We need a tape library for firms that back up to LTO cartridges and still have somebody changing tapes by hand. It goes into a 19 inch rack, 3U high, and loads its own drives. Plan on 3,000 a year. It should hold at least 35 tapes and two half-height drives; a third drive would sell. A tape is 105.4 mm wide, 102 deep, 21.5 thick and 200 g. A drive has a 146 x 41.3 mm face, is 205 long with M3 holes in its sides, and takes 28 W at 12 V. Any tape should be in any drive within a minute.

The rack gives us 482.6 mm over the ears, 450 between the posts and M5 holes 465.1 apart; shelf rails underneath take the weight. Stay within 1,000 mm front to back, handles included, and 35 kg with drives but no tapes, so two people can lift it. Operators load tapes in bulk at the front with no more than 30 N of push, and must get them out in a power cut. Whatever pulls out there has to stand a 100 N tug when locked. Nothing may move where a hand can reach in. Drives and power supplies are swapped at the rear, without tools, while the rest runs, and one dead supply mustn't stop the unit. Mains comes in through C14 inlets, 300 W at most. Air goes front to back and may warm by 20 degrees. It ships by carrier, complete. Customers will want to stack units later and pass tapes between them: don't design that link, just leave the way open.

Build cost should stay under 1,100 euros without drives, so pay for tooling only where the numbers earn it. We have our own sheet metal, machining and assembly, and the usual suppliers for castings, extrusions, mouldings, springs, turned parts and electronics.

---

**Fitting the tapes into 3U**

Tapes lie flat in two magazines, left and right of an aisle, with the drives behind the aisle. A robot in the aisle lifts, travels, turns and reaches. Five rows at 23.5 mm pitch and four columns at 110 mm give 2 x 4 x 5 = 40 slots. Three drives at 43 mm pitch also fill the height: 3 x 43 = 129 mm above a 2 mm floor, under a cover at 131.7 mm.

| Choice | Alternative | Why it loses |
|---|---|---|
| Four columns of five | Five columns of four | 110 mm more on an 890.3 mm unit makes 1,000.3 mm, just over the limit |
| Tapes flat | Tapes on edge | A drive on edge is 146 mm tall, more than 3U, so drives lie flat and every tape would need tipping |
| Turning picker, drives behind | Picker that only reaches left and right, drives beside a central aisle | Even a 110 mm aisle leaves (441 - 110) / 2 = 165.5 mm a side; a drive is 205 mm long |
| Tray lifted at four corners | One lift column at the front | 7 N at 500 mm bends the tray 7 x 500³ / (3 x 200,000 x 470) = 3.1 mm; the hook has 0.5 mm |

**Turning a tape in the aisle**

A tape drawn onto the picker reaches 87 mm ahead of the pivot, so its corner sweeps √(52.7² + 87²) = 101.7 mm. The picker's own widest point, a gear, sweeps 102.7 mm. The slots' tape faces stand 104.5 mm from the middle. Two tapes and this aisle take 413 mm of the 445 mm case. Most of the rest is an 11 mm gap at each side, for rails and latches.

The turn motor rolls a 16-tooth pinion round a 96-tooth gear on the carriage. Its 3.75 degree step becomes 0.625 degrees, so 90 degrees is exactly 144 steps. Hard stops set both side positions.

**Keeping a 566 mm tray level**

One worm motor turns two long shafts through two belts. Each shaft has a gear at both ends, and the four gears climb four fixed tracks. The teeth face the same way at all four, so one track design serves and both shafts turn alike. The motor gives 0.4 N m / 6.4 mm = 62 N against about 25 N of robot and tape, and the worm holds the height without current.

The robot is 34 mm tall and can move 96.9 mm; five rows and the hook's dip need 96 mm. The carriage rides on two 6 mm rods, pulled by a toothed belt.

**Taking a tape through a 2 mm gap**

Stacked tapes have 2 mm between them. A 1 mm steel hook enters with 0.5 mm above and below, the lift rises 2 mm, and two teeth enter the tape's side notches. A lead screw draws the tape in over a 120 mm stroke; putting a tape home needs 119.5 mm.

That 0.5 mm sets the floor's thickness. A loaded magazine weighs about 48 N. At its aisle edge, with the side wall held upright, 2 mm sheet drops about 0.1 mm, and 1 mm sheet, an eighth as stiff, would drop 0.8 mm.

**Magazines that lock, and open without power**

A steel pawl in each side gap drops in front of a lug on the magazine. The front panel's release key fires a solenoid that lifts it. In a power cut, a 2 mm pin through a hole in the magazine front lifts the same pawl. Each magazine also holds a switch closed. It opens after 1.5 mm of withdrawal, more than the latch's 0.7 mm of play, and cuts the robot's current. The top cover holds a third such switch closed, behind the front wall; without it the robot would run on with the aisle open. The cover's own latch has 0.6 mm of play.

The pin alone can't free a magazine while the picker is stopped in one of its slots. So when power fails, a charge store on the controller board lets the lift finish its 2 mm and then draws the picker back. Five 25 F cells in series make 5 F, which gives 5 x (12² - 9²) / 2 = 157 J between 12 and 9 V. Even at 9 V the lead screw moves 20 mm/s, so 120 mm take 6 s, and at 6 W that is 36 J. An empty store would pull down the 12 V like a short circuit, so the controller board charges it at no more than 1 A, which takes 5 x 12 / 1 = 60 s. A diode keeps the drives from draining the store, its current to the robot passes through all three switches, and the robot waits until it is charged. Charging thus takes 12 W at most, while the motors' 20 W are free.

**The rear bays**

Drives on sleds, two sealed 230 W supplies and the controller slide onto a backplane and are held by captive thumbscrews. Drives, fans and motors total 3 x 28 + 3 x 3 + 20 = 113 W, so one supply has power enough for the unit. The controller's plug sits 14 mm aside, so a supply cannot meet its socket.

A drive pushed in while the rest runs could pull down the 12 V that all share. The backplane must therefore give each drive an electronic fuse that starts it softly and trips at 4 A; drive and fan take (28 + 3) / 12 = 2.6 A.

**What 3,000 a year pays for**

Sheet parts are punched or laser-cut and bent, without dies. The rail, at 12,000 a year and one bend, is pierced and sheared from coil. Moulds pay best where one tool fills many places: four tracks, four corner blocks, ten dividers. Single pieces such as the bezel and the carriage are moulded for their shape.

| Pieces | Material | Process and what it asks |
|---|---|---|
| Tub | galvanised steel, 2 mm | turret, brake; lanced guides |
| Inner walls, shelves, sleds, trays, deck | galvanised steel, 1 mm | turret, brake; extruded M3 collars |
| Top, bottom and rear covers | galvanised steel, 0.8 mm | laser or turret, brake |
| Ears; front wall, lift housing | DC01, 1.2 and 1 mm | cut, bent, black powder; room for the coat |
| Pawl, hook | stainless 304, 2.5 and 1 mm | laser, tumbled |
| Bezel, magazine fronts, spooler case | PC-ABS V0 | moulded; even walls, draft |
| Magazine shells, dividers | PC V0 | moulded; windows for the snaps |
| Tracks, blocks, carriage, thumb, guides, latch, lock | acetal | moulded; bores by slides |
| Climbing gears, turn pinion | PA6, which runs well on acetal | moulded; teeth along the pull |
| Lift shafts, lead screw | stainless 304 | turned; thread rolled |
| Four circuit boards | FR4 | etched, placed, soldered |

Motors, belts, pulleys, guide rods, reader, display, fans, supplies and fasteners are bought.

**Building from the rear forwards**

1. Fit rails and latch posts to the tub.
2. Fit the mid wall, already carrying backplane, rear tracks and cable spooler, then the bay walls.
3. Rivet the sides and ears, and fit the latches.
4. Slide the finished robot in from the front; its gears enter the rear tracks endwise.
5. Close the aisle with the front wall, which brings the front tracks, the cover's switch and the panel.
6. Add bottom and rear covers, rear units, magazines and top cover. Calibrate every slot.

**Check against the brief**

| Target | Verdict |
|---|---|
| 35 tapes, two drives | Met: 40 and three |
| Any tape loaded in a minute | To be tested; lift and reach take about 25 s, travel and turn come on top |
| Rack fit | Met: 482.6 mm over the ears, 448.6 mm over the rivets, 132.5 mm high, screws 465.1 mm apart |
| 1,000 mm deep | Met: 890.3 mm |
| 35 kg | Met by estimate: 28 kg; to be weighed |
| 30 N push | To be tested; 48 N x 0.3 friction = 14 N, and latch and switch come on top |
| Tapes out in a power cut | Missed in part: the pin frees a magazine, but a tape in a drive or on the picker stays there. The charge store has 157 J to draw the picker out of a slot, which takes 36 J; that is to be tested. For the buyer: may those last tapes wait for power? |
| 100 N tug | To be tested; about 33 MPa in the pawl, 17 MPa in the lug |
| No moving parts within reach | Missed with a drive out: fingers can pass a 120 x 28.5 mm window 239 mm inside the bay. The bottom cover's corners are open too, under the lift gears. Met at the front, and at the top cover, whose switch stops the robot. Each window needs a shutter that locks when its drive leaves. Only 3 mm lie between mid wall and drive, and cables cross there, so whether a shutter fits must still be checked. The bottom cover's corners must close; at the lift's bottom stop the gears are level with the underside, so room for that has to be worked out |
| Rear swap without tools, running | Met on tools: captive thumbscrews. Swapping while running is to be tested: the supplies are fused and made for it, and the backplane is to give each drive a fuse and a soft start |
| One supply dead; 300 W; C14 | Met on power: 113 W is half of what either 230 W supply gives, and leaves 187 W of the 300 W for losses and electronics. Open on the plug: 113 W is 9.4 A at 12 V, and boards, display and solenoids come on top, so the 10 A plug must give way to a stronger one, to be tested with one supply out |
| 20 degrees of air warming | Direction met: in at the bezel's louvres, out through the fans at the rear. Warming to be tested; 113 W needs 4.7 l/s, and each of three fans gives 7 l/s in free air |
| Shipping | Missed as it stands: the lock lever holds about twice the robot's weight, and only the lift is locked; a fall stopped in a tenth of its height loads it tenfold. Foam must hold tray, carriage and picker in transit, and a drop test has to prove it. How the foam gets under the tray, and out again at the customer's, has to be worked out |
| Way open for stacking | Met: the aisle's floor and top come off. Track alignment, a longer robot cable and a way to close the top cover's switch once that cover is off are still to be designed |
| 1,100 euros | Not costed: pieces, assembly and tooling must be priced and added up before release; nearly die-free sheet work and shared moulds serve it |

The tightest place is the lift's height: 0.4 mm spare at the bottom and 0.5 mm at the top. The loaded picker alone bends the tray 0.3 mm at mid-travel, so calibration uses up much of that.

The shutters, the closed corners and the foam aren't in the model below, nor are the supplies' stronger plugs, the drives' electronic fuses and the charge store's charger and diode. All of them hold up release, the foam's drop test included.

design.py (build123d, millimetres) builds the pieces and their assembly, and ends with product, the parts list, where each made piece names the folder of its shop programs. Part 1 of 3:

FILE: design.py
"""3U rack tape library: two magazines of 20 LTO slots, a four-axis robot, three drives."""
from contextlib import contextmanager
from math import acos, cos, degrees, hypot, pi, radians, sin, tan

from build123d import *


# Case. y = 0 is the back of the ear plates.
T, TUB_T, COVER_T, EAR_T = 1, 2, 0.8, 1.2  # sheet thicknesses; the open-floored tub carries the magazines
HEIGHT, DEPTH, SIDE = 132.5, 850, 222.5
CEILING, MID_Z, INNER = HEIGHT - COVER_T, HEIGHT / 2, SIDE - TUB_T
FOOT_Z, WALL_Z = TUB_T + T / 2, (TUB_T + 2 * T, CEILING - 2 * T)
SEAM, SKIRT = 604, 20
FRONT_WALL, MID_WALL, OPENING = 3, 610, 95.5  # the aisle's ends and half width
LANCE, RIVET_HOLE, M3_HOLE, STANDOFF_D, FERRULE_D, KNURL = 5, 3.1, 3.4, 4.2, 5.6, 0.04
SIDES = (1, -1)
RAIL_Y, RAIL_Z, RAIL_PITCH, RAIL_LENGTH, RAIL_RISE = 326, (33.5, 103), 149, 540, 8
MID_RIVETS = [(620, 22), (648, 34), (648, 103)]
PANEL_RIVETS = [(834, 53), (834, 96)]
FRONT_FEET, MID_FEET = [(104.5, 12), (104.5, 27)], [(180, 618)]
BAY_FEET = [(102, 660), (102, 820)]
COVER_SCREWS = [(s * 66, 9) for s in SIDES]
GUIDE_Y = range(20, 531, 102)  # magazine guides in the floor

# Ears: 19 inch rack, 3U, screws 465.1 apart
EAR_X, EAR_BACK, EAR_LIP, RACK_SCREW = 482.6 / 2, 10, 17, (465.1 / 2, 66.3)
EAR_RIVETS = [(231.4, 122.3), (233, 103.2), (231.4, 43.6), (231.4, 11.4)]
EAR_HOLES, EAR_SLOT = [(233, 116.4), (233, 22.7), (233, 17.3)], (233, 110.8)
KEEPER_X, KEEPER_Z, KEEPER_SCREW, KEEPER_PEG = 234.5, 72.7, 15.7, 21.3
KEEPER_BORES = [(RACK_SCREW[0] - KEEPER_X, s * (RACK_SCREW[1] - KEEPER_Z)) for s in SIDES]

# Front
FACE, RIM, WALL, SKIN, FACE_Z = -19, -1.4, 2.5, 2.2, (0.6, CEILING - 0.1)
BEZEL_X, MAGAZINE_X = 94.4, (96.8, 226)
POCKET_X, POCKET_Z, POCKET_BACK = (101.6, 213.7), (14.2, 52), 17
LIP_X, LIP_TOP, LIP_SLOPE, PIN_HOLE = (117.5, 200), 62, 9, (221.5, 69.5)
LOUVRE_X, LOUVRE_Z, LOUVRES, LOUVRE_PITCH = 87, 49, 19, 5.1
DISPLAY_AT, WINDOW = (-15.6, 85.1), (94, 55)
ARROWS_AT, ARROW_RING, ARROW, KEY = (63.1, 93.2), 10.2, 5.5, 8
ARROW_KEYS = [(ARROWS_AT[0] + ARROW_RING * cos(radians(a)), ARROWS_AT[1] + ARROW_RING * sin(radians(a)), a) for a in range(0, 360, 90)]
ARROW_KEYS += [(78, 20.5, 0), (-78, 20.5, 180)]  # these two release the magazines
LIGHT_Z = 37.2
SQUARE_KEYS = [(ARROWS_AT[0] + s * 11.7, 63) for s in SIDES] + [(-62.9, LIGHT_Z)]
KEYS = [k[:2] for k in ARROW_KEYS] + SQUARE_KEYS
LIGHTS_X, LIGHT_PITCH, USB_AT = -36.2, 8.2, (50, LIGHT_Z)
LIGHTS = [(LIGHTS_X + k * LIGHT_PITCH, LIGHT_Z) for k in range(-2, 3)]
PCB, PANEL_Y, KEY_TRAVEL, KEY_PLAY, KEY_SEAT, FLANGE = 1.6, -5.5, 0.3, 0.4, 1, 1.2
PANEL_BOARD, PANEL_SCREWS = (-84, 84, 12, 118), [(-76, 108), (77, 111), (63, 72), (66, 29), (-74, 32)]
USB_PEGS = {2.3: [(USB_AT[0] + x, USB_AT[1] + z) for x, z in ((-6.6, -1.3), (6.6, -1.3), (0, 2.9))]}
PANEL_PLUG, LIGHT_LEGS = (60, 16), [(s * 1.5 * LIGHT_PITCH, z) for s in SIDES for z in (-3.7, 3.7)]
BEZEL_SCREWS = [(s * 45, z) for s in SIDES for z in (7.5, 124)]
CATCH_Z, CATCH_T, CATCH_HOOK, CATCH_SWING, CATCH_SCREWS = 123, 2.5, 3.6, 6.5, [(0, 86), (0, 94)]  # cover latch
TONGUE_X, COVER_HEEL, COVER_SWING = (38, 58), (0, SEAM - 0.4, CEILING), 4  # the cover's rear tongues

# Magazines and their latches
CART_W, CART_L, CART_H = 105.4, 102, 21.5  # LTO cartridge
AISLE, MOUTH, SHELL_WALL, SHELL_END, DIVIDER_T, LEDGE = 104.5, 117, 2.8, 560, 3, 1.3
SHELL_IN = AISLE + CART_L + 0.2
SHELL_OUT, SHELL_TOP = SHELL_IN + SHELL_WALL, CEILING - 0.4
ROW_PITCH, COLUMN_PITCH = 23.5, 110
ROWS = [14.2 + k * ROW_PITCH for k in range(5)]
COLUMNS = [169 + k * COLUMN_PITCH for k in range(4)]
DIVIDERS = [COLUMNS[0] + (k - 0.5) * COLUMN_PITCH for k in range(5)]
SNAPS, DETENT_X, DETENT_ROOT = [(25, -1), (119, 1)], 186, 166
FRONT_SCREWS = [(x, z) for x in (128, 196) for z in (69, 119)]
PAWL_AT, PAWL_T, PAWL_LIFT, PAWL_STOP, PAWL_ARM, LUG_Y = (64, 64), 2.5, 9, 22, 18, 20.3
COIL_Y, COIL_X, COIL_SCREWS, SPRING_D, SPRING_WIRE, SPRING_LENGTH = PAWL_AT[0] + 20, INNER - 5, (5, 15), 5.4, 0.4, 10
FLAG_Y, GUARD_Y, GUARD_Z, GUARD_TRAVEL = SHELL_END - 1, SHELL_END + 1.5, 49, 3  # interlock switches
LID_SWITCH = (22.75, FRONT_WALL + 5, CEILING + FLAG_Y - GUARD_Y)  # the top cover's, above a column of vents
LID_SWITCH_SCREWS = [(LID_SWITCH[0], LID_SWITCH[2] - u) for u in COIL_SCREWS]

# Robot, with heights from the tray's underside
MODULE, PINION, RING, REACH_TEETH = 0.8, 16, 96, 26
BACKLASH, TRACK_BACKLASH = 0.3, 0.14  # on fixed centres; where the gear floats in its groove
TURN_PINION, REACH_GEAR = (PINION, 4.2, 0.8), (REACH_TEETH, 4, 0.9)  # teeth, width, hub
PINION_R, TURN_R = MODULE * PINION / 2, MODULE * (PINION + RING) / 2
DECK, ROBOT_H, TRAY_X, TRAY_Y = 11, 34, 91, (33.5, 597.5)
SHAFT_X, SHAFT_Z, SHAFT_D, ROD_X, ROD_Z, ROD_D, FLAT = 83.3, 6.2, 5, 58, 5.4, 6, 0.5
GEAR_GAP, GEAR_WIDTH, GEAR_SEAT = 7, 5.3, 4.8
GEAR_Y = (FRONT_WALL + GEAR_GAP + GEAR_WIDTH, MID_WALL - GEAR_GAP - GEAR_WIDTH)  # inner faces
SHAFT_Y = GEAR_Y[0] - GEAR_SEAT + 0.8  # the pulley sets the front gear to suit the case's length
SHAFT_LENGTH = GEAR_Y[1] + GEAR_SEAT - SHAFT_Y
CLIP_D, CLIP_W, RETAINER_H = 4, 0.75, 1.3  # groove for a DIN 6799 clip; push-on washer
BLOCK_Y, BLOCK_L, BLOCK_SCREWS, BLOCK_WEB = (38.5, 592.5), 10, (49.5, 71), 1.2
SHAFT_GROOVE = BLOCK_Y[1] - BLOCK_L / 2 - 0.2 - CLIP_W - SHAFT_Y
TRACK_SCREWS = [(-7.5, s * 45) for s in SIDES]
PULLEY_D, PULLEY_PITCH_R, PULLEY_L, PULLEY_Y, BELT_W, BELT_T = 9.7, 16 / pi, 17.3, GEAR_Y[0], 6, 0.9  # GT2, 16 teeth
SET_D, SET_L, SET_AT = 2.5, 3, (12.5, 8.65)  # set screws of the shaft pulleys and the twin pulley
LIFT_MOTOR_Y, LIFT_MOTOR_Z, LIFT_MOTOR_SCREWS = 36, 17, [(-18, 9), (9, -8)]
BELT_X, BELT_Y, TRAVEL_EARS, TURN_EARS = 72, (68, 578), 21.9, 21
HOUSING_Y, HOUSING_SCREWS = (14, 61), [(s * 35, 67) for s in SIDES]
LOCK_AT, LOCK_SWING, LOCK_PEG = (-64, 30), 60, 14
ROBOT_BOARD, ROBOT_SCREWS = (-52, 52, 73.5, 110.5), [(s * 47.5, y) for s in SIDES for y in (78, 106)]
ROBOT_PLUGS = {"supply": (-30, 76.5), "lift": (-12, 76.5), "travel": (30, 76.5), "picker": (0, 107.5)}
CARRIAGE_Y, CARRIAGE_Z, BUSH_L, BUSH_W, PIVOT_SEAT, TURN_STOP = 45, 1.2, 12, 9.6, DECK - 5.65, 28
TRAVEL, LOAD_Y = (COLUMNS[0] - 2, COLUMNS[-1] + 1), 495  # ends of the travel; the place in front of the drives
PARK_Y, PARK_Z = COLUMNS[1], ROWS[2] - DECK
SPOOL_AT, SPOOL_D, SPOOL_EARS, SPOOL_DEPTH, REEL_D, REEL_Z = (-152, MID_Z), 84, 47, 18, 56, (0.4, 13.6, 15.6)

# Picker, which reaches along +y, with heights from the deck's top
THUMB_Y, STROKE, HOOK_Z, HOOK_X, DECK_X, PLATE = -15, 120, 0.5, 56.2, 68, 3
SCREW_X, SCREW_Z, SCREW_D, LEAD, POSTS, POST_T = 62, 11.5, 6, 2, (-67, 70), 3.5
REACH_GEAR_Y, JOURNAL, JOURNAL_D = POSTS[0] - 5.1, 6.4, 3
SCREW_ENDS, CLIP_Y = (REACH_GEAR_Y - 1.5, POSTS[1] + 4), POSTS[0] + POST_T + 0.15
NUT_Y, NUT_R = (CLIP_Y + CLIP_W, POSTS[1] - STROKE), 4.5
REACH_MOTOR_X, REACH_MOTOR_Y, REACH_MOTOR_SCREW = SCREW_X - MODULE * REACH_TEETH, -65, 5.5
GUIDE_SCREWS = [(SCREW_X, y) for y in (-40, 55)]
HOOK_SCREWS, HOOK_PEGS = [(s * 35, -22.5) for s in SIDES], [(s * 15, -22.5) for s in SIDES]
READER_AT, READER_SCREW, SIGHT_X, SIGHT_Z = (-31, -57), 6, -13, 6  # the reader looks forward, over the low end of the thumb
CABLE_AT, CLEAT_SLOT, CLEAT_T = (-35, -35), 1.4, 2  # the picker's cable: its hole in the deck, its cleat on the carriage

# Rear bays for 5.25 inch half-height drives, supplies and controller
BAY_PITCH, BAY_X, BAY_Y, RUNNER, THUMB_X, KNOB_AT = 43, 92, 634, 22, 100.5, (2.5, 14)
BAYS = [TUB_T + k * BAY_PITCH for k in range(3)]
SLEDS = [z + 0.3 for z in BAYS]
DRIVE_W, DRIVE_H, DRIVE_L, DRIVE_Y, DRIVE_SLOT, DRIVE_SCREWS = 146, 41.3, 205, MID_WALL + 4, 12, (47.4, 126.6)
PORT_X, PORT_Z = 60, (T + DRIVE_SLOT - 4, T + DRIVE_SLOT + CART_H + 3)  # the mid wall's window in front of each drive
FAN_AT, FAN_SCREWS = (-35, 22.3), [(s * 16, s * 16) for s in SIDES]  # 40 mm fan, holes 32 apart
UNIT_X, UNIT_W, UNIT_H, UNIT_EAR, UNIT_GUIDES = 157, 73.5, 40, 47, (680, 800)
INLET_X, INLET = 20, (28, 20, 21)
SHELF_Y, SHELF_RIVETS, SHELF_RISE = (660, 822), (708, 775), 6.5
BACKPLANE_Y = MID_WALL + 8
BACKPLANE_SCREWS = [(x, z) for x in (100, 180) for z in (14, MID_Z, 119)]
BACKPLANE_BOARD = ((-215, -74.5, 6, 127), [(-x, z) for x, z in BACKPLANE_SCREWS], [(-142, -116, z + 11, z + 34) for z in BAYS])  # seen from the rear
BACKPLANE_PLUGS = {"panel": (108, 32), "right latch": (200, 70), "robot": (86, 50), "left latch": (86, 92)}
PLUG_Y, PLUG_X, PLUG_SCREWS, CARD_Z = BACKPLANE_Y + PCB + 10, 82, (7, 16), 5
CARD_KEY = 14  # sets the controller's plug aside, so that no supply can meet its socket
SOCKETS = [(PLUG_X, z + RUNNER + 7) for z in SLEDS] + [(UNIT_X + x, z + CARD_Z + PCB + 7) for x, z in zip((0, 0, CARD_KEY), BAYS)]
CARD, CARD_SCREWS = (-33, 33, PLUG_Y, DEPTH - 1.5), [(s * 28, y) for s in SIDES for y in (645, 815)]
CHARGE_CELLS = [(-20, 700 + 18 * k) for k in range(5)]  # they draw the picker back when power fails
RJ45_X, RJ45_Y, CARD_USB_X, CARD_USB_Y = (-20, 0), DEPTH - 11, 20, DEPTH - 7.9
CARD_PEGS = {3.3: [(x + s * 5.7, RJ45_Y - 0.25) for x in RJ45_X for s in SIDES], 2.3: [(CARD_USB_X + s * 6.6, CARD_USB_Y - 2.65) for s in SIDES]}
CABLE_HOLES, GROMMET_HOLE, CLIPS_Y, PANEL_CABLE_X = [(-200, 70), SPOOL_AT], 8, range(150, 541, 130), 103

X, Y, Z = Vector(1, 0, 0), Vector(0, 1, 0), Vector(0, 0, 1)
CUT = Mode.SUBTRACT


# Features

@contextmanager
def extruded(axis, start, end, draft=0, mode=Mode.ADD):
    """Sketch on the other two axes, then extrude from start to end, narrowing by the draft."""
    plane = {"X": Plane.YZ.offset(start), "Y": Plane.XZ.offset(-start), "Z": Plane.XY.offset(start)}[axis]
    way = {"X": X, "Y": Y, "Z": Z}[axis] * (end - start)
    with BuildSketch(plane) as sketch:
        yield sketch
    solids = [Solid.extrude(face, way) for face in sketch.sketch.faces()]
    if draft:
        solids = [s.draft([f for f in s.faces() if abs(f.normal_at().dot(way)) < 1e-6], Plane(plane.origin, z_dir=way), draft) for s in solids]
    add(solids, mode=mode)


def rect(u0, u1, v0, v1, r=0, mode=Mode.ADD):
    with Locations(((u0 + u1) / 2, (v0 + v1) / 2)):
        if r:
            RectangleRounded(abs(u1 - u0), abs(v1 - v0), r, mode=mode)
        else:
            Rectangle(abs(u1 - u0), abs(v1 - v0), mode=mode)


def outline(*corners, mode=Mode.ADD):
    Polygon(*corners, align=None, mode=mode)


def block(axis, start, end, *sides, r=0, draft=0, mode=Mode.ADD):
    with extruded(axis, start, end, draft, mode):
        rect(*sides, r)


def pins(axis, start, end, d, places, draft=0, mode=Mode.ADD):
    with extruded(axis, start, end, draft, mode), Locations(*places):
        Circle(d / 2)


def holes(axis, start, end, d, places, draft=0):
    pins(axis, start, end, d, places, draft, CUT)


def turned(*profile):
    """Revolve (radius, z) corners about z."""
    with BuildSketch(Plane.XZ) as sketch:
        outline(*profile)
    revolve(sketch.sketch, Axis.Z)


def both(places):
    return [(s * x, y) for s in SIDES for x, y in places]


def bent(axis, start, end, corners, t=T):
    """Sheet along a middle line with square bends of inside radius t."""
    points = [Vector(c) for c in corners]
    ways = [(b - a).normalized() * t / 2 for a, b in zip(points, points[1:])]
    left = [Z.cross(w) for w in [ways[0], *(a + b for a, b in zip(ways, ways[1:])), ways[-1]]]
    with extruded(axis, start, end) as sketch:
        outline(*[p + n for p, n in zip(points, left)], *[p - n for p, n in zip(points, left)][::-1])
        for p, a, b in zip(points[1:], ways, ways[1:]):
            fillet(sketch.vertices().sort_by_distance(p + b - a)[0], t)
            fillet(sketch.vertices().sort_by_distance(p - b + a)[0], 2 * t)


def collars(axis, far, way, places):
    """Extruded M3 collars that rise this way from a sheet whose other face is at far."""
    pins(axis, far, far + way * (T + 1.1), 3 + T, places)
    holes(axis, far, far + way * (T + 1.1), 3, places)


def countersinks(face, way, places, t=T):
    holes("Z", face, face + way * t, M3_HOLE, places)
    holes("Z", face, face + way * 0.6, 4.6, places, 45)


def lances(roots, up, out, width, t=T):
    """Tabs that stand up from roots on the sheet's far face; their openings lie toward out."""
    low = (Align.CENTER, Align.MIN, Align.MIN)
    with Locations(*[Plane(root, out.cross(up), up) for root in roots]):
        Box(width, LANCE, t, align=low, mode=CUT)
        Box(width, t, LANCE + t / 2, align=(Align.CENTER, Align.CENTER, Align.MIN))


def flatted(d):
    """Section of a shaft with one flat, toward +y."""
    with BuildSketch(mode=Mode.PRIVATE) as section:
        Circle(d / 2)
        rect(-d, d, d / 2 - FLAT, d, mode=CUT)
    return section.sketch


def teeth(count, gaps=None, addendum=1, backlash=BACKLASH):
    """Involute wheel, 20 degrees, with a tooth on +x."""
    pitch = MODULE * count / 2
    base, root, tip = pitch * cos(radians(20)), pitch - 1.25 * MODULE, pitch + addendum * MODULE
    involute = lambda r: tan(acos(min(base / r, 1))) - acos(min(base / r, 1))
    half = lambda r: (pi * MODULE + backlash) / (4 * pitch) - involute(pitch) + involute(r)
    flank = lambda r, s: (r * cos(half(r)), s * r * sin(half(r)))
    radii = (max(base, root + 0.2), pitch + 0.2, tip + 0.2)
    with BuildSketch(mode=Mode.PRIVATE) as gap:
        with BuildLine():
            for s in SIDES:
                ThreePointArc(*[flank(r, s) for r in radii])
            Polyline(flank(radii[0], 1), flank(root, 1), flank(root, -1), flank(radii[0], -1))
            Line(flank(radii[2], 1), flank(radii[2], -1))
        make_face()
    Circle(tip)
    with Locations(*[Rot(Z=(k + 0.5) * 360 / count) for k in gaps or range(count)]):
        add(gap.sketch, mode=CUT)


def handed(part, side):
    return part if side > 0 else mirror(part, Plane.YZ)


# Case

def ear_holes(side):
    keeper = lambda offset: [(KEEPER_X, KEEPER_Z + s * offset) for s in SIDES]
    with extruded("Y", -EAR_T, TUB_T, mode=CUT):
        for d, places in ((RIVET_HOLE, EAR_RIVETS), (3.6, EAR_HOLES), (3.2, keeper(KEEPER_PEG) + keeper(KEEPER_SCREW)), (5.5, [RACK_SCREW])):
            with Locations(*[(side * x, z) for x, z in places]):
                Circle(d / 2)
        with Locations((side * EAR_SLOT[0], EAR_SLOT[1])):
            SlotOverall(5, 3.6, rotation=90)


def unit_guides(floor, t):
    for s in SIDES:
        lances([(UNIT_X + s * (UNIT_W / 2 + 0.3 + t / 2), y, floor) for y in UNIT_GUIDES], Z, X * s, 20, t)


RAIL_RIVETS = [(RAIL_Y + k * RAIL_PITCH, z) for z in RAIL_Z for k in (-1, 0, 1)]
SHELF_PLACES = [(y, z + SHELF_RISE) for z in BAYS[1:] for y in SHELF_RIVETS]
PAWL_POSTS = [PAWL_AT, (PAWL_AT[0] - PAWL_STOP, PAWL_AT[1])]
COIL_Z = PAWL_AT[1] + PAWL_ARM
WALL_SCREWS = [(y + u, z) for y, z in ((COIL_Y, COIL_Z), (GUARD_Y, GUARD_Z)) for u in COIL_SCREWS]


def make_tub():
    x, z = SIDE - TUB_T / 2, TUB_T / 2
    with BuildPart() as tub:
        bent("Y", 2 * TUB_T, DEPTH, [(-x, CEILING - 0.3), (-x, z), (x, z), (x, CEILING - 0.3)], TUB_T)
        block("Z", 0, TUB_T, -OPENING, OPENING, 0, MID_WALL, mode=CUT)  # the robot's way to a module below
        for s in SIDES:
            bent("Z", 3 * TUB_T, HEIGHT - 4, [(s * x, 10), (s * x, z), (s * (EAR_X - 2.6), z)], TUB_T)
            ear_holes(s)
            for (u, low), (_, high) in ((EAR_SLOT, EAR_HOLES[0]), EAR_HOLES[1:]):  # close holes join behind the ear
                block("Y", 0, TUB_T, s * u - 1.8, s * u + 1.8, low, high, mode=CUT)
            lances([(s * (MOUTH - 0.3 - z), y, 0) for y in GUIDE_Y], Z, X * -s, 20, TUB_T)
        unit_guides(0, TUB_T)
        holes("X", -SIDE, SIDE, RIVET_HOLE, RAIL_RIVETS + MID_RIVETS + PANEL_RIVETS)
        holes("X", INNER, SIDE, RIVET_HOLE, SHELF_PLACES)
        holes("X", -SIDE, SIDE, STANDOFF_D, PAWL_POSTS)
        holes("X", -SIDE, SIDE, 2.4, WALL_SCREWS)
        countersinks(0, 1, both(FRONT_FEET + MID_FEET + BAY_FEET), TUB_T)
    return tub.part

def make_ear(side):
    y, x, root = -EAR_T / 2, EAR_X - EAR_T / 2, EAR_X - 2 * EAR_T
    with BuildPart() as ear:
        bent("Z", 3.6, HEIGHT - 3.6, [(SIDE + 1, y), (x, y), (x, EAR_BACK)], EAR_T)
        low, high = 0.6 + EAR_T / 2, HEIGHT - EAR_T / 2
        bent("X", MAGAZINE_X[1] + 0.6, root - 1.2, [(-EAR_LIP, low), (y, low), (y, high), (-EAR_LIP, high)], EAR_T)
        for z in (low, high):
            with extruded("Z", z - EAR_T / 2, z + EAR_T / 2):
                outline((root - 2, -5), (root - 1.2, -5), (EAR_X - 1, -8), (EAR_X - 1, -EAR_LIP), (root - 2, -EAR_LIP))
        ear_holes(1)
    return handed(ear.part, side)


def make_screw_keeper():
    # Spaces the ear off the rack post and keeps the rack screw captive; fits either ear
    screws = [(0, s * KEEPER_SCREW) for s in SIDES]
    with BuildPart() as keeper:
        block("Y", TUB_T, TUB_T + WALL, -7.5, 4.2, -KEEPER_PEG - 3, KEEPER_PEG + 3, r=1.5)
        pins("Y", TUB_T + WALL, EAR_BACK, 9, KEEPER_BORES, 1)
        pins("Y", TUB_T + WALL, EAR_BACK, 6.4, screws, 1)
        pins("Y", TUB_T, -EAR_T - 0.4, 3, [(0, s * KEEPER_PEG) for s in SIDES], 0.55)
        holes("Y", EAR_BACK, TUB_T, 5, KEEPER_BORES)
        holes("Y", TUB_T, EAR_BACK, 2.4, screws)
    return keeper.part


def make_magazine_rail():
    with BuildPart() as rail:
        bent("Y", -RAIL_LENGTH / 2, RAIL_LENGTH / 2, [(-T / 2, -6.5), (-T / 2, RAIL_RISE), (SHELL_OUT + 0.4 - INNER, RAIL_RISE)])
        holes("X", -T, 0, RIVET_HOLE, [(k * RAIL_PITCH, 0) for k in (-1, 0, 1)])
    return rail.part


TRACK_HOLES = [(s * SHAFT_X + x, MID_Z + z) for s in SIDES for x, z in TRACK_SCREWS]
LOCK_Z = (ROBOT_H - T - 3.9, ROBOT_H - T - 0.9)

def make_front_wall():
    x, y, top = OPENING + 1.5, FRONT_WALL - T / 2, CEILING - T / 2
    with BuildPart() as wall:
        bent("Z", *WALL_Z, [(-x, 33), (-x, y), (x, y), (x, 33)])
        for s in SIDES:
            bent("Y", 6, 33, [(s * x, 20), (s * x, FOOT_Z), (s * 110, FOOT_Z)])
            bent("X", s * 12, s * 68, [(y, 120), (y, top), (11, top)])
        collars("Z", TUB_T, 1, both(FRONT_FEET))
        collars("Y", FRONT_WALL, -1, TRACK_HOLES + COVER_SCREWS)
        collars("Y", FRONT_WALL - T, 1, CATCH_SCREWS)
        holes("Y", 0, FRONT_WALL, M3_HOLE, BEZEL_SCREWS)
        holes("Y", 0, FRONT_WALL, 2.4, LID_SWITCH_SCREWS)
        block("Z", CEILING - T, CEILING, LID_SWITCH[0] - 2.6, LID_SWITCH[0] + 2.6, 5.5, 12, mode=CUT)  # notch for the cover switch's button
        with extruded("Y", 0, FRONT_WALL, mode=CUT):
            rect(-5, 5, CATCH_Z - 1, HEIGHT)  # a blade pushed down here frees the cover
            rect(LOCK_AT[0] - 5, LOCK_AT[0] + 18, PARK_Z + LOCK_Z[0] - 0.5, PARK_Z + LOCK_Z[1] + 0.5)
            with Locations((0, 53)), GridLocations(6.5, 6.5, 20, 7):
                Rectangle(5, 5)
    return wall.part


SPOOL_SCREWS = [(SPOOL_AT[0], SPOOL_AT[1] + s * SPOOL_EARS) for s in SIDES]


def make_mid_wall():
    x, y, top = INNER - T / 2, MID_WALL + T / 2, CEILING - T / 2
    with BuildPart() as wall:
        bent("Z", *WALL_Z, [(-x, 656), (-x, y), (x, y), (x, 656)])
        for s in SIDES:
            bent("X", s * 117, s * 208, [(y, 120), (y, top), (SEAM - 8, top)])
            bent("X", s * 117, s * 208, [(y, 20), (y, FOOT_Z), (y + 14, FOOT_Z)])
        holes("X", -SIDE, SIDE, RIVET_HOLE, MID_RIVETS)
        collars("Z", TUB_T, 1, both(MID_FEET))
        collars("Y", MID_WALL, 1, TRACK_HOLES + COVER_SCREWS + SPOOL_SCREWS)
        holes("Y", MID_WALL, MID_WALL + T, STANDOFF_D, BACKPLANE_SCREWS)
        holes("Y", MID_WALL, MID_WALL + T, GROMMET_HOLE, CABLE_HOLES)
        holes("Y", MID_WALL, MID_WALL + T, 18, [BACKPLANE_PLUGS[p] for p in ("panel", "right latch")])
        with extruded("Y", MID_WALL, MID_WALL + T, mode=CUT):
            for z in SLEDS:
                rect(-PORT_X, PORT_X, z + PORT_Z[0], z + PORT_Z[1])
            with Locations((145, MID_Z)), GridLocations(6.5, 6.5, 8, 14):
                Rectangle(5, 5)
    return wall.part


def make_bay_wall(side):
    x, y, back = BAY_X + T / 2, DEPTH - T / 2, INNER - T / 2
    with BuildPart() as wall:
        bent("Z", *WALL_Z, [(x, BAY_Y), (x, y), (back, y), (back, SHELF_Y[1] + 4)])
        bent("Y", BAY_Y, DEPTH - 5, [(x + 16, FOOT_Z), (x, FOOT_Z), (x, CEILING - T / 2), (x + 16, CEILING - T / 2)])
        holes("X", back - T, SIDE, RIVET_HOLE, PANEL_RIVETS)
        collars("Z", TUB_T, 1, BAY_FEET)
        collars("Z", CEILING, -1, BAY_FEET)
        lances([(BAY_X + T, y, z + RUNNER - 1.5 * T - 0.05) for z in SLEDS for y in (655, 740, 825)], -X, -Z, 20)
        lances([(BAY_X + T, y, z + RUNNER + T / 2 + 0.5) for z in SLEDS for y in (690, 790)], -X, Z, 20)
        if side > 0:
            holes("X", BAY_X, BAY_X + T, RIVET_HOLE, SHELF_PLACES)
            collars("Y", DEPTH, -1, [(THUMB_X, z + RUNNER) for z in SLEDS] + [(UNIT_X + UNIT_EAR, z + UNIT_H / 2) for z in BAYS])
            with extruded("Y", DEPTH - T, DEPTH, mode=CUT):
                for z in BAYS:
                    rect(UNIT_X - UNIT_W / 2 - 0.5, UNIT_X + UNIT_W / 2 + 0.5, z - 0.2, z + UNIT_H + 0.4)
    return handed(wall.part, side)


def make_shelf():
    left, right = BAY_X + 1.5 * T, INNER - T / 2
    with BuildPart() as shelf:
        bent("Y", *SHELF_Y, [(left, 13), (left, -T / 2), (right, -T / 2), (right, 13)])
        holes("X", BAY_X, SIDE, RIVET_HOLE, [(y, SHELF_RISE) for y in SHELF_RIVETS])
        unit_guides(-T, T)
    return shelf.part


def lid(start, end):
    x, z = SIDE + 0.2 + COVER_T / 2, HEIGHT - COVER_T / 2
    bent("Y", start, end, [(-x, HEIGHT - SKIRT), (-x, z), (x, z), (x, HEIGHT - SKIRT)], COVER_T)


def make_top_cover():
    y, z = FRONT_WALL + 0.2 + COVER_T / 2, HEIGHT - COVER_T / 2
    back, low = COVER_HEEL[1] - COVER_T / 2, SLEDS[-1] + PORT_Z[1] - 0.3 - COVER_T / 2
    with BuildPart() as cover:
        lid(7, COVER_HEEL[1])
        block("Z", CEILING, HEIGHT, 4 - SIDE, SIDE - 4, RIM, 7)
        block("Z", CEILING, HEIGHT, -8, 8, RIM, 6, mode=CUT)
        bent("X", -6.5, 6.5, [(10, z), (y, z), (y, CATCH_Z - 5)], COVER_T)  # latch tab
        block("Y", FRONT_WALL, FRONT_WALL + 2, -4, 4, CATCH_Z - 0.6, CATCH_Z + 4, mode=CUT)
        for s in SIDES:  # tongues that hook into the mid wall's top window
            block("Z", CEILING, HEIGHT, s * (TONGUE_X[0] - 1.5), s * (TONGUE_X[1] + 1.5), back - 2.5, SEAM, mode=CUT)
            bent("X", s * TONGUE_X[0], s * TONGUE_X[1], [(back - 6, z), (back, z), (back, low), (MID_WALL + 3, low)], COVER_T)
    return cover.part


def make_rear_cover():
    with BuildPart() as cover:
        lid(SEAM + 0.4, DEPTH)
        countersinks(HEIGHT, -1, both(BAY_FEET), COVER_T)
    return cover.part


def make_bottom_cover():
    front, back, side, z = FRONT_WALL + COVER_T / 2, MID_WALL - COVER_T / 2, OPENING - 0.4 - COVER_T / 2, COVER_T / 2
    with BuildPart() as cover:
        block("Z", 0, COVER_T, 20 - OPENING, OPENING - 20, FRONT_WALL + 2, MID_WALL - 2)  # the corners stay open for gears and pulleys
        bent("Y", TRAY_Y[0], TRAY_Y[1] - 1, [(-side, 9), (-side, z), (side, z), (side, 9)], COVER_T)
        for x, height in COVER_SCREWS:
            bent("X", x - 5.5, x + 5.5, [(front, height + 5), (front, z), (back, z), (back, height + 5)], COVER_T)
        holes("Y", 0, MID_WALL, M3_HOLE, COVER_SCREWS)
    return cover.part


def make_cover_latch():
    back = FRONT_WALL - T
    with BuildPart() as latch:
        block("Y", back, back - CATCH_T, -5, 5, CATCH_SCREWS[0][1] - 5, CEILING - 3.2, r=1)
        with extruded("X", -3, 3):
            outline((back, CATCH_Z), (back + CATCH_HOOK, CATCH_Z), (back + CATCH_HOOK, CATCH_Z + 0.6), (back, CATCH_Z + 0.6 + CATCH_HOOK))
        holes("Y", back - CATCH_T, back, M3_HOLE, CATCH_SCREWS)
    return latch.part


# Front panel

def arrow(grow=0):
    r, cut = ARROW + grow * 2 ** 0.5, 4.1 + grow
    outline((r, 0), (0, r), (-cut, r - cut), (-cut, cut - r), (0, -r))


def square(grow=0):
    RectangleRounded(KEY + 2 * grow, KEY + 2 * grow, 0.5 + grow)


def fascia(left, right):
    """A shallow box with a bevelled face, open at the back."""
    block("Y", RIM, FACE, left, right, *FACE_Z, draft=1)
    chamfer(edges().group_by(Axis.Y)[0], 0.6)
    block("Y", RIM, FACE + WALL, left + SKIN, right - SKIN, FACE_Z[0] + SKIN, FACE_Z[1] - SKIN, draft=1, mode=CUT)


def bosses(end, places):
    pins("Y", FACE + WALL, end, 6.2, places, 0.5)
    holes("Y", end, FACE + WALL, 2.45, places, 0.5)


def louvre_recess(grow, edge):
    """Both recesses, which flare toward the bezel's edges."""
    z, x = LOUVRE_Z + grow / 2, LOUVRE_X - grow
    flare = (edge - x) * 0.65
    for s in SIDES:
        outline((s * x, MID_Z - z), (s * edge, MID_Z - z - flare - grow), (s * edge, MID_Z + z + flare + grow), (s * x, MID_Z + z))


LOUVRE_Y = (FACE + 4.5, FACE + 8)


def make_bezel():
    with BuildPart() as bezel:
        fascia(-BEZEL_X, BEZEL_X)
        with extruded("Y", FACE + WALL, LOUVRE_Y[1], 1):
            louvre_recess(2, BEZEL_X - 1)
        with extruded("Y", FACE, LOUVRE_Y[0], 2, CUT):
            louvre_recess(0, BEZEL_X + 1)
        with extruded("Y", LOUVRE_Y[0], LOUVRE_Y[1], 1, CUT):
            with Locations(*both([(LOUVRE_X + 4.6, MID_Z)])), GridLocations(0, LOUVRE_PITCH, 1, LOUVRES):
                Rectangle(8, 3.2)
        with extruded("Y", FACE, FACE + WALL, 25, CUT), Locations(DISPLAY_AT):
            Rectangle(*WINDOW)
        with extruded("Y", FACE, FACE + 0.6, mode=CUT), Locations((LIGHTS_X, LIGHT_Z)):
            Rectangle(5 * LIGHT_PITCH - 0.5, 7.5)
        with extruded("Y", FACE, FACE + WALL, mode=CUT):
            with Locations(*[Location((x, z), turn) for x, z, turn in ARROW_KEYS]):
                arrow(0.25)
            with Locations(*SQUARE_KEYS):
                square(0.25)
            with Locations(*LIGHTS):
                Rectangle(5.9, 5.5)
            with Locations(USB_AT):
                RectangleRounded(13.7, 6.3, 0.6)
        bosses(PANEL_Y, PANEL_SCREWS)
        bosses(FRONT_WALL - T, BEZEL_SCREWS)
    return bezel.part


def make_key(shape):
    with BuildPart() as key:
        with extruded("Z", -KEY_PLAY, WALL + 0.8, 1):
            shape()
        chamfer(edges().group_by(Axis.Z)[-1], 0.3)
        with extruded("Z", -KEY_PLAY, -KEY_PLAY - FLANGE):  # flange and seat for the switch
            shape(0.9)
        holes("Z", -KEY_PLAY - FLANGE, KEY_SEAT, 3.7, [(0, 0)])
    return key.part


def make_light_pipe():
    places, gap = [(x - LIGHTS_X, 0) for x, _ in LIGHTS], PANEL_Y - FACE - WALL
    with BuildPart() as pipe:
        with extruded("Z", 0, WALL - 0.2), Locations(*places):
            Rectangle(5.5, 5.1)
        block("Z", 0, -FLANGE, -20, 20, -5, 5)  # bar, stems and legs
        pins("Z", -FLANGE, 1.6 - gap, 3.4, places, 1)
        pins("Z", -FLANGE, -gap, 2.2, LIGHT_LEGS, 1)
    return pipe.part


def make_board(sides, screws, vents=(), pegs=()):
    with BuildPart() as board:
        block("Z", 0, PCB, *sides, r=2)
        for vent in vents:
            block("Z", 0, PCB, *vent, r=2, mode=CUT)
        for d, places in {3.2: screws, **dict(pegs)}.items():
            holes("Z", 0, PCB, d, places)
    return board.part


# Magazines

def scoop(grow, open_top=False):
    """The grip pocket's hollow, or grown by a wall."""
    low, high = POCKET_Z
    start, belly, top = (FACE, low - grow), (5 + 0.7 * grow, low + 11 - 0.7 * grow), (POCKET_BACK + grow, high - 2)
    roof = [(top[0], high + 1), (FACE + WALL, high + 1)] if open_top else []
    with BuildPart(mode=Mode.PRIVATE) as pocket:
        with BuildSketch(Plane.YZ):
            with BuildLine():
                ThreePointArc(start, belly, top)
                Polyline(top, *roof, (FACE + WALL, high), (FACE, high), start)
            make_face()
        extrude(amount=SIDE)
        block("Y", FACE, top[0] + 1, POCKET_X[0] - grow, POCKET_X[1] + grow, 0, HEIGHT, draft=1, mode=Mode.INTERSECT)
    return pocket.part


def make_magazine_front(side):
    with BuildPart() as front:
        fascia(*MAGAZINE_X)
        add(scoop(SKIN))
        block("Y", FACE + WALL, RIM, MAGAZINE_X[0] + 1, POCKET_X[0], FACE_Z[0] + 1, POCKET_Z[1] - 1, draft=1)  # joins the pocket to the side
        add(scoop(0, open_top=True), mode=CUT)  # fingers hook up behind the face
        with extruded("Y", FACE, FACE - 1.3, 35):
            outline((LIP_X[0], POCKET_Z[1]), (LIP_X[1], POCKET_Z[1]), (LIP_X[1] - LIP_SLOPE, LIP_TOP), (LIP_X[0] + LIP_SLOPE, LIP_TOP))
        holes("Y", FACE, FACE + WALL, 3.2, [PIN_HOLE])
        bosses(RIM, FRONT_SCREWS)
    return handed(front.part, side)


def shell_floor(x):
    """Top of the shell's floor, which rises with the draft."""
    return TUB_T + 0.1 + SHELL_WALL + (x - MOUTH) * tan(radians(0.55))


def wall_back(x):
    """Where a screw's head meets the drafted back of the shell's front wall."""
    return RIM + 3.6 - (SHELL_IN - x - 2.8) * tan(radians(0.55))


def make_magazine_shell(side):
    top, low = SHELL_TOP, POCKET_Z[1] + 5
    with BuildPart() as shell:
        for x, end in ((MOUTH, SHELL_END - 1), (SHELL_OUT, SHELL_END)):
            with BuildSketch(Plane.YZ.offset(x)):
                rect(RIM, end, shell_floor(x) - SHELL_WALL, shell_floor(x))
        loft(ruled=True)
        block("X", SHELL_IN, SHELL_OUT, RIM, SHELL_END, shell_floor(SHELL_IN) - 1, top)
        with extruded("X", SHELL_IN, MOUTH, 0.55):  # channel that carries the front
            rect(RIM - 1, 30, low, top)
            rect(RIM + 3.6, 30, low + 3.6, top - 3.6, mode=CUT)
        split(bisect_by=Plane.XZ.offset(-RIM), keep=Keep.BOTTOM)
        with extruded("Z", 0, top, mode=CUT):  # lead-ins for the floor's guides and the rails
            for x, way in ((MOUTH, 1), (SHELL_OUT, -1)):
                outline((x, SHELL_END - 4), (x + way * 1.5, SHELL_END), (x, SHELL_END))
        for z, way in ((RAIL_Z[0] + RAIL_RISE + T / 2 + 0.05, 1), (RAIL_Z[1] - RAIL_RISE - T / 2 - 1, -1)):  # runners between the wall rails
            with extruded("X", SHELL_IN + 1, SHELL_OUT + 5, 0.55):
                tip = ((POCKET_BACK + 6, 0), (FLAG_Y - 15, 0), (FLAG_Y - 4, 2), (FLAG_Y - 4, 4), (FLAG_Y - 15, 2), (POCKET_BACK + 6, 2))
                outline(*[(y, z + way * h) for y, h in tip])
        block("X", SHELL_IN + 1, INNER - 2, FLAG_Y - 2.6, FLAG_Y, GUARD_Z - 4, GUARD_Z + 4, draft=0.55)  # flag for the interlock switch
        with extruded("X", SHELL_OUT, INNER - 0.5, 0.55):  # lug for the pawl
            z = PAWL_AT[1]
            outline((LUG_Y, z - 6), (LUG_Y + 2.6, z - 6), (LUG_Y + 2.6, z + 0.7), (LUG_Y + 10, z + 0.7), (LUG_Y + 10, z + 3.3), (LUG_Y, z + 3.3))
        with extruded("X", SHELL_IN, SHELL_OUT, mode=CUT):
            rect(RIM, POCKET_BACK + 4, 9, low - 2)
            for y in DIVIDERS:
                for z, way in SNAPS:
                    rect(y - DIVIDER_T / 2 - 0.1, y + DIVIDER_T / 2 + 0.1, z - way * 2.8, z + way * 0.05)
        with extruded("X", MOUTH, MOUTH + 8.2, 0.55, CUT):
            for y in DIVIDERS:
                rect(y - DIVIDER_T / 2 - 0.2, y + DIVIDER_T / 2 + 0.2, 0, 7)
        holes("Y", RIM, RIM + 4, M3_HOLE, FRONT_SCREWS)
    return handed(shell.part, side)


def make_divider():
    half, nose, top = DIVIDER_T / 2, MOUTH + 2, CEILING - 0.3
    with BuildPart() as divider:
        with extruded("Y", -half, half):
            outline((nose, TUB_T + 0.6), (nose + 6, TUB_T + 0.6), (nose + 6, shell_floor(nose + 6)), (SHELL_IN, shell_floor(SHELL_IN)), (SHELL_IN, top), (nose, top))
            for z, way in SNAPS:
                rect(SHELL_IN - 11, SHELL_IN, z - way * 3.3, z + way * 1.5, mode=CUT)
                outline(*[(x, z + way * h) for x, h in ((SHELL_IN - 11, 0), (SHELL_OUT + 0.2, 0), (SHELL_OUT + 0.2, 0.65), (SHELL_OUT + 0.7, 0.65), (SHELL_OUT + 3, -0.7), (SHELL_OUT + 3, -1.8), (SHELL_IN - 11, -1.8))])
        chamfer(edges().filter_by(Axis.Z).group_by(Axis.X)[0], 0.9)
        for s in SIDES:
            with extruded("Y", s * half, s * 6, 0.55):
                for z in [*ROWS, top]:
                    outline((nose + 1, z - 0.35), (nose + 4, z), (SHELL_IN, z), (SHELL_IN, z - LEDGE), (nose + 1, z - LEDGE))
            with extruded("Y", s * half, s * (half + 0.45), 45):  # ribs that centre the cartridge
                for z in ROWS:
                    rect(nose + 4, SHELL_IN - 12, z + 1, z + 3)
        with extruded("Y", -half, half, mode=CUT):  # a sprung finger in each row
            for z in ROWS:
                rect(DETENT_ROOT, DETENT_X + 5.5, z + 4, z + 18)
        for z in ROWS:
            with extruded("Z", z + 5.5, z + 16.5):
                outline((DETENT_ROOT, 0), (DETENT_X + 4, 0), (DETENT_X + 4, half), (DETENT_X + 2.4, half), (DETENT_X + 0.5, half + 2),
                        (DETENT_X - 0.5, half + 2), (DETENT_X - 2.4, half), (DETENT_ROOT, half))
    return divider.part

def make_pawl():
    """Its nose ramp is met by the lug, or by a pin through the front, which the tub's round corner leads onto it."""
    hook = LUG_Y - 0.7 - PAWL_AT[0]
    with BuildPart() as pawl:
        with extruded("X", -PAWL_T / 2, PAWL_T / 2) as sketch:
            outline((hook, 4), (hook, -1), (hook - 3, -1), (hook - 17, 10), (hook - 17, 13), (-5, 13), (-5, PAWL_ARM + 6), (5, PAWL_ARM + 6), (5, -9), (-29, -9), (-29, 4))
            fillet([v for v in sketch.vertices() if abs(v.X - hook) > 0.1], 1)
            Circle(STANDOFF_D / 2 + 0.12, mode=CUT)
            with Locations((0, PAWL_ARM)):
                SlotOverall(4.2, 2.7, rotation=90, mode=CUT)
            with Locations(Rot(Z=PAWL_LIFT / 2) * Pos(-PAWL_STOP, 0)):
                SlotCenterToCenter(PAWL_STOP * radians(PAWL_LIFT) - 0.2, STANDOFF_D + 0.25, rotation=90, mode=CUT)
    return pawl.part


# Lift

def make_track():
    pitch, length = pi * MODULE, MID_Z - TUB_T - 0.3
    root, tip = PINION_R + 1.25 * MODULE, PINION_R - MODULE
    half = lambda x: (pitch + TRACK_BACKLASH) / 4 + (PINION_R - x) * tan(radians(20))
    with BuildPart() as track:
        block("Y", 0, PLATE, -11, root + 3, -length, length)
        with extruded("Y", PLATE, 6):  # groove for the gear's stub
            for s in SIDES:
                rect(s * 2.15, s * 4.15, -length, length)
        block("Y", PLATE, 11, root - 0.5, root + 3, -length, length, draft=0.55)
        with extruded("Y", PLATE, 11):
            rect(tip, root, -25 * pitch, 25 * pitch)
        with extruded("Y", PLATE, 11, mode=CUT), GridLocations(0, pitch, 1, 51):
            outline((tip, -half(tip)), (root, -half(root)), (root, half(root)), (tip, half(tip)))
        holes("Y", 0, PLATE, M3_HOLE, TRACK_SCREWS)
    return track.part


def make_climbing_gear():
    with BuildPart() as gear:
        with extruded("Z", 0, GEAR_WIDTH):
            teeth(PINION, addendum=0.75, backlash=TRACK_BACKLASH)
        pins("Z", GEAR_WIDTH, GEAR_WIDTH + 0.8, 8, [(0, 0)])
        pins("Z", GEAR_WIDTH + 0.8, GEAR_WIDTH + 3.3, 4, [(0, 0)])
        holes("Z", 0, 0.8, SHAFT_D + 0.6, [(0, 0)], 25)
        with extruded("Z", 0, GEAR_SEAT, mode=CUT):
            add(flatted(SHAFT_D - 0.06))
    return gear.part

def make_lift_shaft():
    with BuildPart() as shaft:
        pins("Z", 0, SHAFT_LENGTH, SHAFT_D, [(0, 0)])
        holes("Z", SHAFT_GROOVE, SHAFT_GROOVE + CLIP_W, SHAFT_D, [(0, 0)])
        pins("Z", SHAFT_GROOVE, SHAFT_GROOVE + CLIP_W, CLIP_D, [(0, 0)])
        for start in (0, SHAFT_LENGTH - GEAR_SEAT):
            block("Z", start, start + GEAR_SEAT, -SHAFT_D, SHAFT_D, SHAFT_D / 2 - FLAT, SHAFT_D, mode=CUT)
    return shaft.part


TRAY_POSTS = [(BELT_X, BELT_Y[0] + s * TRAVEL_EARS) for s in SIDES]
BLOCK_PLACES = [(x, y) for y in BLOCK_Y for x in BLOCK_SCREWS]


def make_tray():
    x, y = TRAY_X - T / 2, LIFT_MOTOR_Y - T / 2
    with BuildPart() as tray:
        bent("Y", *TRAY_Y, [(-x, DECK - 1.5), (-x, T / 2), (x, T / 2), (x, DECK - 1.5)])
        block("Z", 0, T, -28, 28, 0, y + 3, mode=CUT)
        bent("X", -26, 26, [(y + 10, T / 2), (y, T / 2), (y, ROBOT_H - 2)])
        bent("X", -70, 70, [(TRAY_Y[1] - 10, T / 2), (TRAY_Y[1] + 1.5 * T, T / 2), (TRAY_Y[1] + 1.5 * T, DECK - 1.5)])
        holes("Y", y - T, y + T, 9, [(0, LIFT_MOTOR_Z)])
        holes("Y", y - T, y + T, M3_HOLE, [(u, LIFT_MOTOR_Z + v) for u, v in LIFT_MOTOR_SCREWS])
        holes("Z", 0, T, 25, [(0, 150), (0, 500)])  # finger holes
        holes("Z", 0, T, STANDOFF_D, TRAY_POSTS + ROBOT_SCREWS + [(BELT_X, BELT_Y[1])])
        collars("Z", 0, 1, both(BLOCK_PLACES))
        countersinks(0, 1, HOUSING_SCREWS)
        for end, way in zip(TRAVEL, (-1, 1)):
            lances([(44, end + way * (CARRIAGE_Y + T / 2), 0)], Z, Y * way, 10)
    return tray.part


def bush(x, y0, y1, base, top, width=9):
    block("Z", base, top, x - width / 2, x + width / 2, y0, y1, draft=0.55)


def make_corner_block():
    half = BLOCK_L / 2
    with BuildPart() as corner:
        block("Z", T, T + PLATE, BLOCK_SCREWS[0] - 4, SHAFT_X + 4.3, -half, half)
        bush(ROD_X, -half, half, T + PLATE, DECK - 1)
        bush(SHAFT_X, -half, half, T + PLATE, DECK + 0.5, 8.6)
        holes("Y", -half, half, SHAFT_D + 0.2, [(SHAFT_X, SHAFT_Z)])
        for s in SIDES:
            holes("Y", s * half, s * BLOCK_WEB / 2, ROD_D + 0.1, [(ROD_X, ROD_Z)])
        holes("Z", T, T + PLATE, M3_HOLE, [(x, 0) for x in BLOCK_SCREWS])
        holes("Z", T, T + 1.4, 4.6, [(x, 0) for x in BLOCK_SCREWS])
    return corner.part


def make_housing():
    front, back, top = HOUSING_Y[0] + T / 2, HOUSING_Y[1] - T / 2, ROBOT_H - T / 2
    with BuildPart() as housing:
        block("Z", ROBOT_H - T, ROBOT_H, 1 - TRAY_X, TRAY_X - 1, front + 1.5 * T, back - 1.5 * T)
        bent("X", -50, 50, [(back - 10, top), (back, top), (back, 1.5 * T), (back + 11.5, 1.5 * T)])
        bent("X", -28, 70, [(front + 10, top), (front, top), (front, top - 8)])
        collars("Z", T, 1, HOUSING_SCREWS)
        with extruded("Z", ROBOT_H - T, ROBOT_H, mode=CUT):
            with Locations((15, 37)), GridLocations(12, 7, 8, 4):
                SlotOverall(8, 3)
            with Locations(LOCK_AT):
                Circle(STANDOFF_D / 2)
                SlotArc(Edge.make_circle(LOCK_PEG, start_angle=90, end_angle=90 + LOCK_SWING), 3.2)
    return housing.part


def make_lock_lever():
    with BuildPart() as lever:
        with extruded("Z", *LOCK_Z):
            rect(-4, 4, FRONT_WALL - 2.5 - LOCK_AT[1], 36, 3)
            Circle(6)
            Circle(STANDOFF_D / 2 + 0.1, mode=CUT)
        pins("Z", LOCK_Z[1], ROBOT_H - 0.1, 3, [(0, LOCK_PEG)])
    return lever.part


def make_spooler_case():
    ears = [(0, s * SPOOL_EARS) for s in SIDES]
    with BuildPart() as case:
        pins("Z", 0, SPOOL_DEPTH, SPOOL_D, [(0, 0)], 1)
        with extruded("Z", 0, 3):
            SlotCenterToCenter(2 * SPOOL_EARS, 10, rotation=90)
        holes("Z", 0, SPOOL_DEPTH - 2, SPOOL_D - 4, [(0, 0)], 1)
        pins("Z", SPOOL_DEPTH - 2, 0, 14, [(0, 0)], 0.55)  # hollow mandrel, slit for the spring and the cable
        holes("Z", 0, SPOOL_DEPTH - 2, 10, [(0, 0)], 0.55)
        block("Z", 0, 11, -8, 0, -0.8, 0.8, draft=0.55, mode=CUT)
        block("Z", 0, 12, 20, SPOOL_D / 2, -36, -20, draft=1, mode=CUT)
        holes("Z", 0, 3, M3_HOLE, ears)
    return case.part


def make_reel():
    rim, flange, top = REEL_Z
    with BuildPart() as reel:
        pins("Z", flange, top, SPOOL_D - 7, [(0, 0)])
        pins("Z", flange, rim, REEL_D, [(0, 0)], 0.55)
        holes("Z", rim, flange, REEL_D - 4, [(0, 0)], 0.55)
        holes("Z", flange, top, 14.4, [(0, 0)])
        block("Z", rim, 11, 20, REEL_D, -0.8, 0.8, draft=0.55, mode=CUT)
    return reel.part


# Carriage and picker

BELT_IN = BELT_X - PULLEY_D / 2
CLEAT_X = [-ROD_X - s * (BUSH_W + CLEAT_SLOT) / 2 for s in SIDES]


def rod_bores():
    """The right rod guides; the left one runs in a slot."""
    with Locations((ROD_X, ROD_Z)):
        Circle(ROD_D / 2 + 0.1)
    with Locations((-ROD_X, ROD_Z)):
        SlotCenterToCenter(0.8, ROD_D + 0.2)


def make_carriage():
    low, floor, top = CARRIAGE_Z, CARRIAGE_Z + 2.5, DECK - T - 0.05
    with BuildPart() as carriage:
        block("Z", low, floor, -ROD_X - BUSH_W / 2, ROD_X + BUSH_W / 2, -CARRIAGE_Y, CARRIAGE_Y)
        pins("Z", low, T + 0.02, 8, both([(ROD_X - 8, s * (CARRIAGE_Y - 6)) for s in SIDES]), 45)  # pads that glide on the tray
        with extruded("Z", floor, top):  # the fixed gear; its rim carries the deck
            teeth(RING, range(RING // 2 - 3, RING + 3))
        holes("Z", top, floor, MODULE * RING - 6, [(0, 0)], 1)
        block("Z", floor, top - 0.5, -36, 36, -STANDOFF_D / 2 - 2, -STANDOFF_D / 2, draft=0.55)  # stops the turn
        pins("Z", floor, top, 11, [(0, 0)], 1)
        holes("Z", low, PIVOT_SEAT, 7, [(0, 0)], 1)
        holes("Z", low, top, STANDOFF_D + 0.15, [(0, 0)])
        for s in SIDES:
            for end in SIDES:
                bush(s * ROD_X, end * (CARRIAGE_Y - BUSH_L), end * CARRIAGE_Y, floor, top - 0.3, BUSH_W)
            block("Z", low, floor, s * (ROD_X - 3.8), s * (ROD_X + BUSH_W / 2), BUSH_L - CARRIAGE_Y, CARRIAGE_Y - BUSH_L, mode=CUT)
        block("Z", low, floor, CLEAT_X[0] - CLEAT_SLOT / 2 - CLEAT_T, -ROD_X, CARRIAGE_Y - BUSH_L, CARRIAGE_Y)
        for x, s in zip(CLEAT_X, SIDES):  # cleat: the picker's cable is pinched on both sides of a bush
            bush(x - s * (CLEAT_SLOT + CLEAT_T) / 2, CARRIAGE_Y - BUSH_L, CARRIAGE_Y, floor, top - 1, CLEAT_T)
        with extruded("Y", -CARRIAGE_Y, CARRIAGE_Y, mode=CUT):
            rod_bores()
        block("Z", low, low + 1.05, ROD_X - 3.8, BELT_IN + 2.5, -10, 10)
        with extruded("Z", low + 1.05, top - 1, 0.55):  # jaws that hold the belt by nine of its teeth
            rect(BELT_IN - BELT_T - 2.5, BELT_IN - BELT_T, -10, 10)
            rect(BELT_IN - 0.05, BELT_IN + 2.5, -10, 10)
            with Locations((BELT_IN, 0)), GridLocations(0, 2, 1, 9):
                Rectangle(1.5, 1.1, mode=CUT)
    return carriage.part


def make_spur_gear(count, width, hub):
    with BuildPart() as gear:
        with extruded("Z", 0, width):
            teeth(count)
        pins("Z", width, width + hub, 6.5, [(0, 0)])
        with extruded("Z", 0, width + hub, mode=CUT):
            add(flatted(JOURNAL_D - 0.05))
    return gear.part


TURN_MOTOR_SCREWS = [(s * TURN_EARS, -TURN_R) for s in SIDES]
READER_SCREWS = [(READER_AT[0] + s * READER_SCREW, READER_AT[1]) for s in SIDES]
REACH_SCREWS = [(REACH_MOTOR_X, SCREW_Z + s * REACH_MOTOR_SCREW) for s in SIDES]


def make_deck():
    y, edge = REACH_MOTOR_Y - T / 2, [(DECK_X, POSTS[0]), (DECK_X, 74), (62, 80), (24, 99)]
    with BuildPart() as deck:
        with extruded("Z", -T, 0):
            outline(*edge, *[(-u, v) for u, v in edge[::-1]])
            rect(REACH_MOTOR_X - 9.5, REACH_MOTOR_X + 9.5, POSTS[0], y + 2.5, mode=CUT)
        bent("X", REACH_MOTOR_X - 8, REACH_MOTOR_X + 8, [(y + 10, -T / 2), (y, -T / 2), (y, 2 * SCREW_Z - 2)])
        holes("Y", y - T, y + T, 6.1, [(REACH_MOTOR_X, SCREW_Z)])
        holes("Y", y - T, y + T, 2.3, REACH_SCREWS)
        holes("Z", -T, 0, STANDOFF_D, [(0, 0), (0, TURN_STOP)])
        holes("Z", -T, 0, 8.1, [(0, -TURN_R)])
        holes("Z", -T, 0, GROMMET_HOLE, [CABLE_AT])
        collars("Z", -T, 1, both(GUIDE_SCREWS))
        countersinks(-T, 1, TURN_MOTOR_SCREWS + READER_SCREWS)
    return deck.part
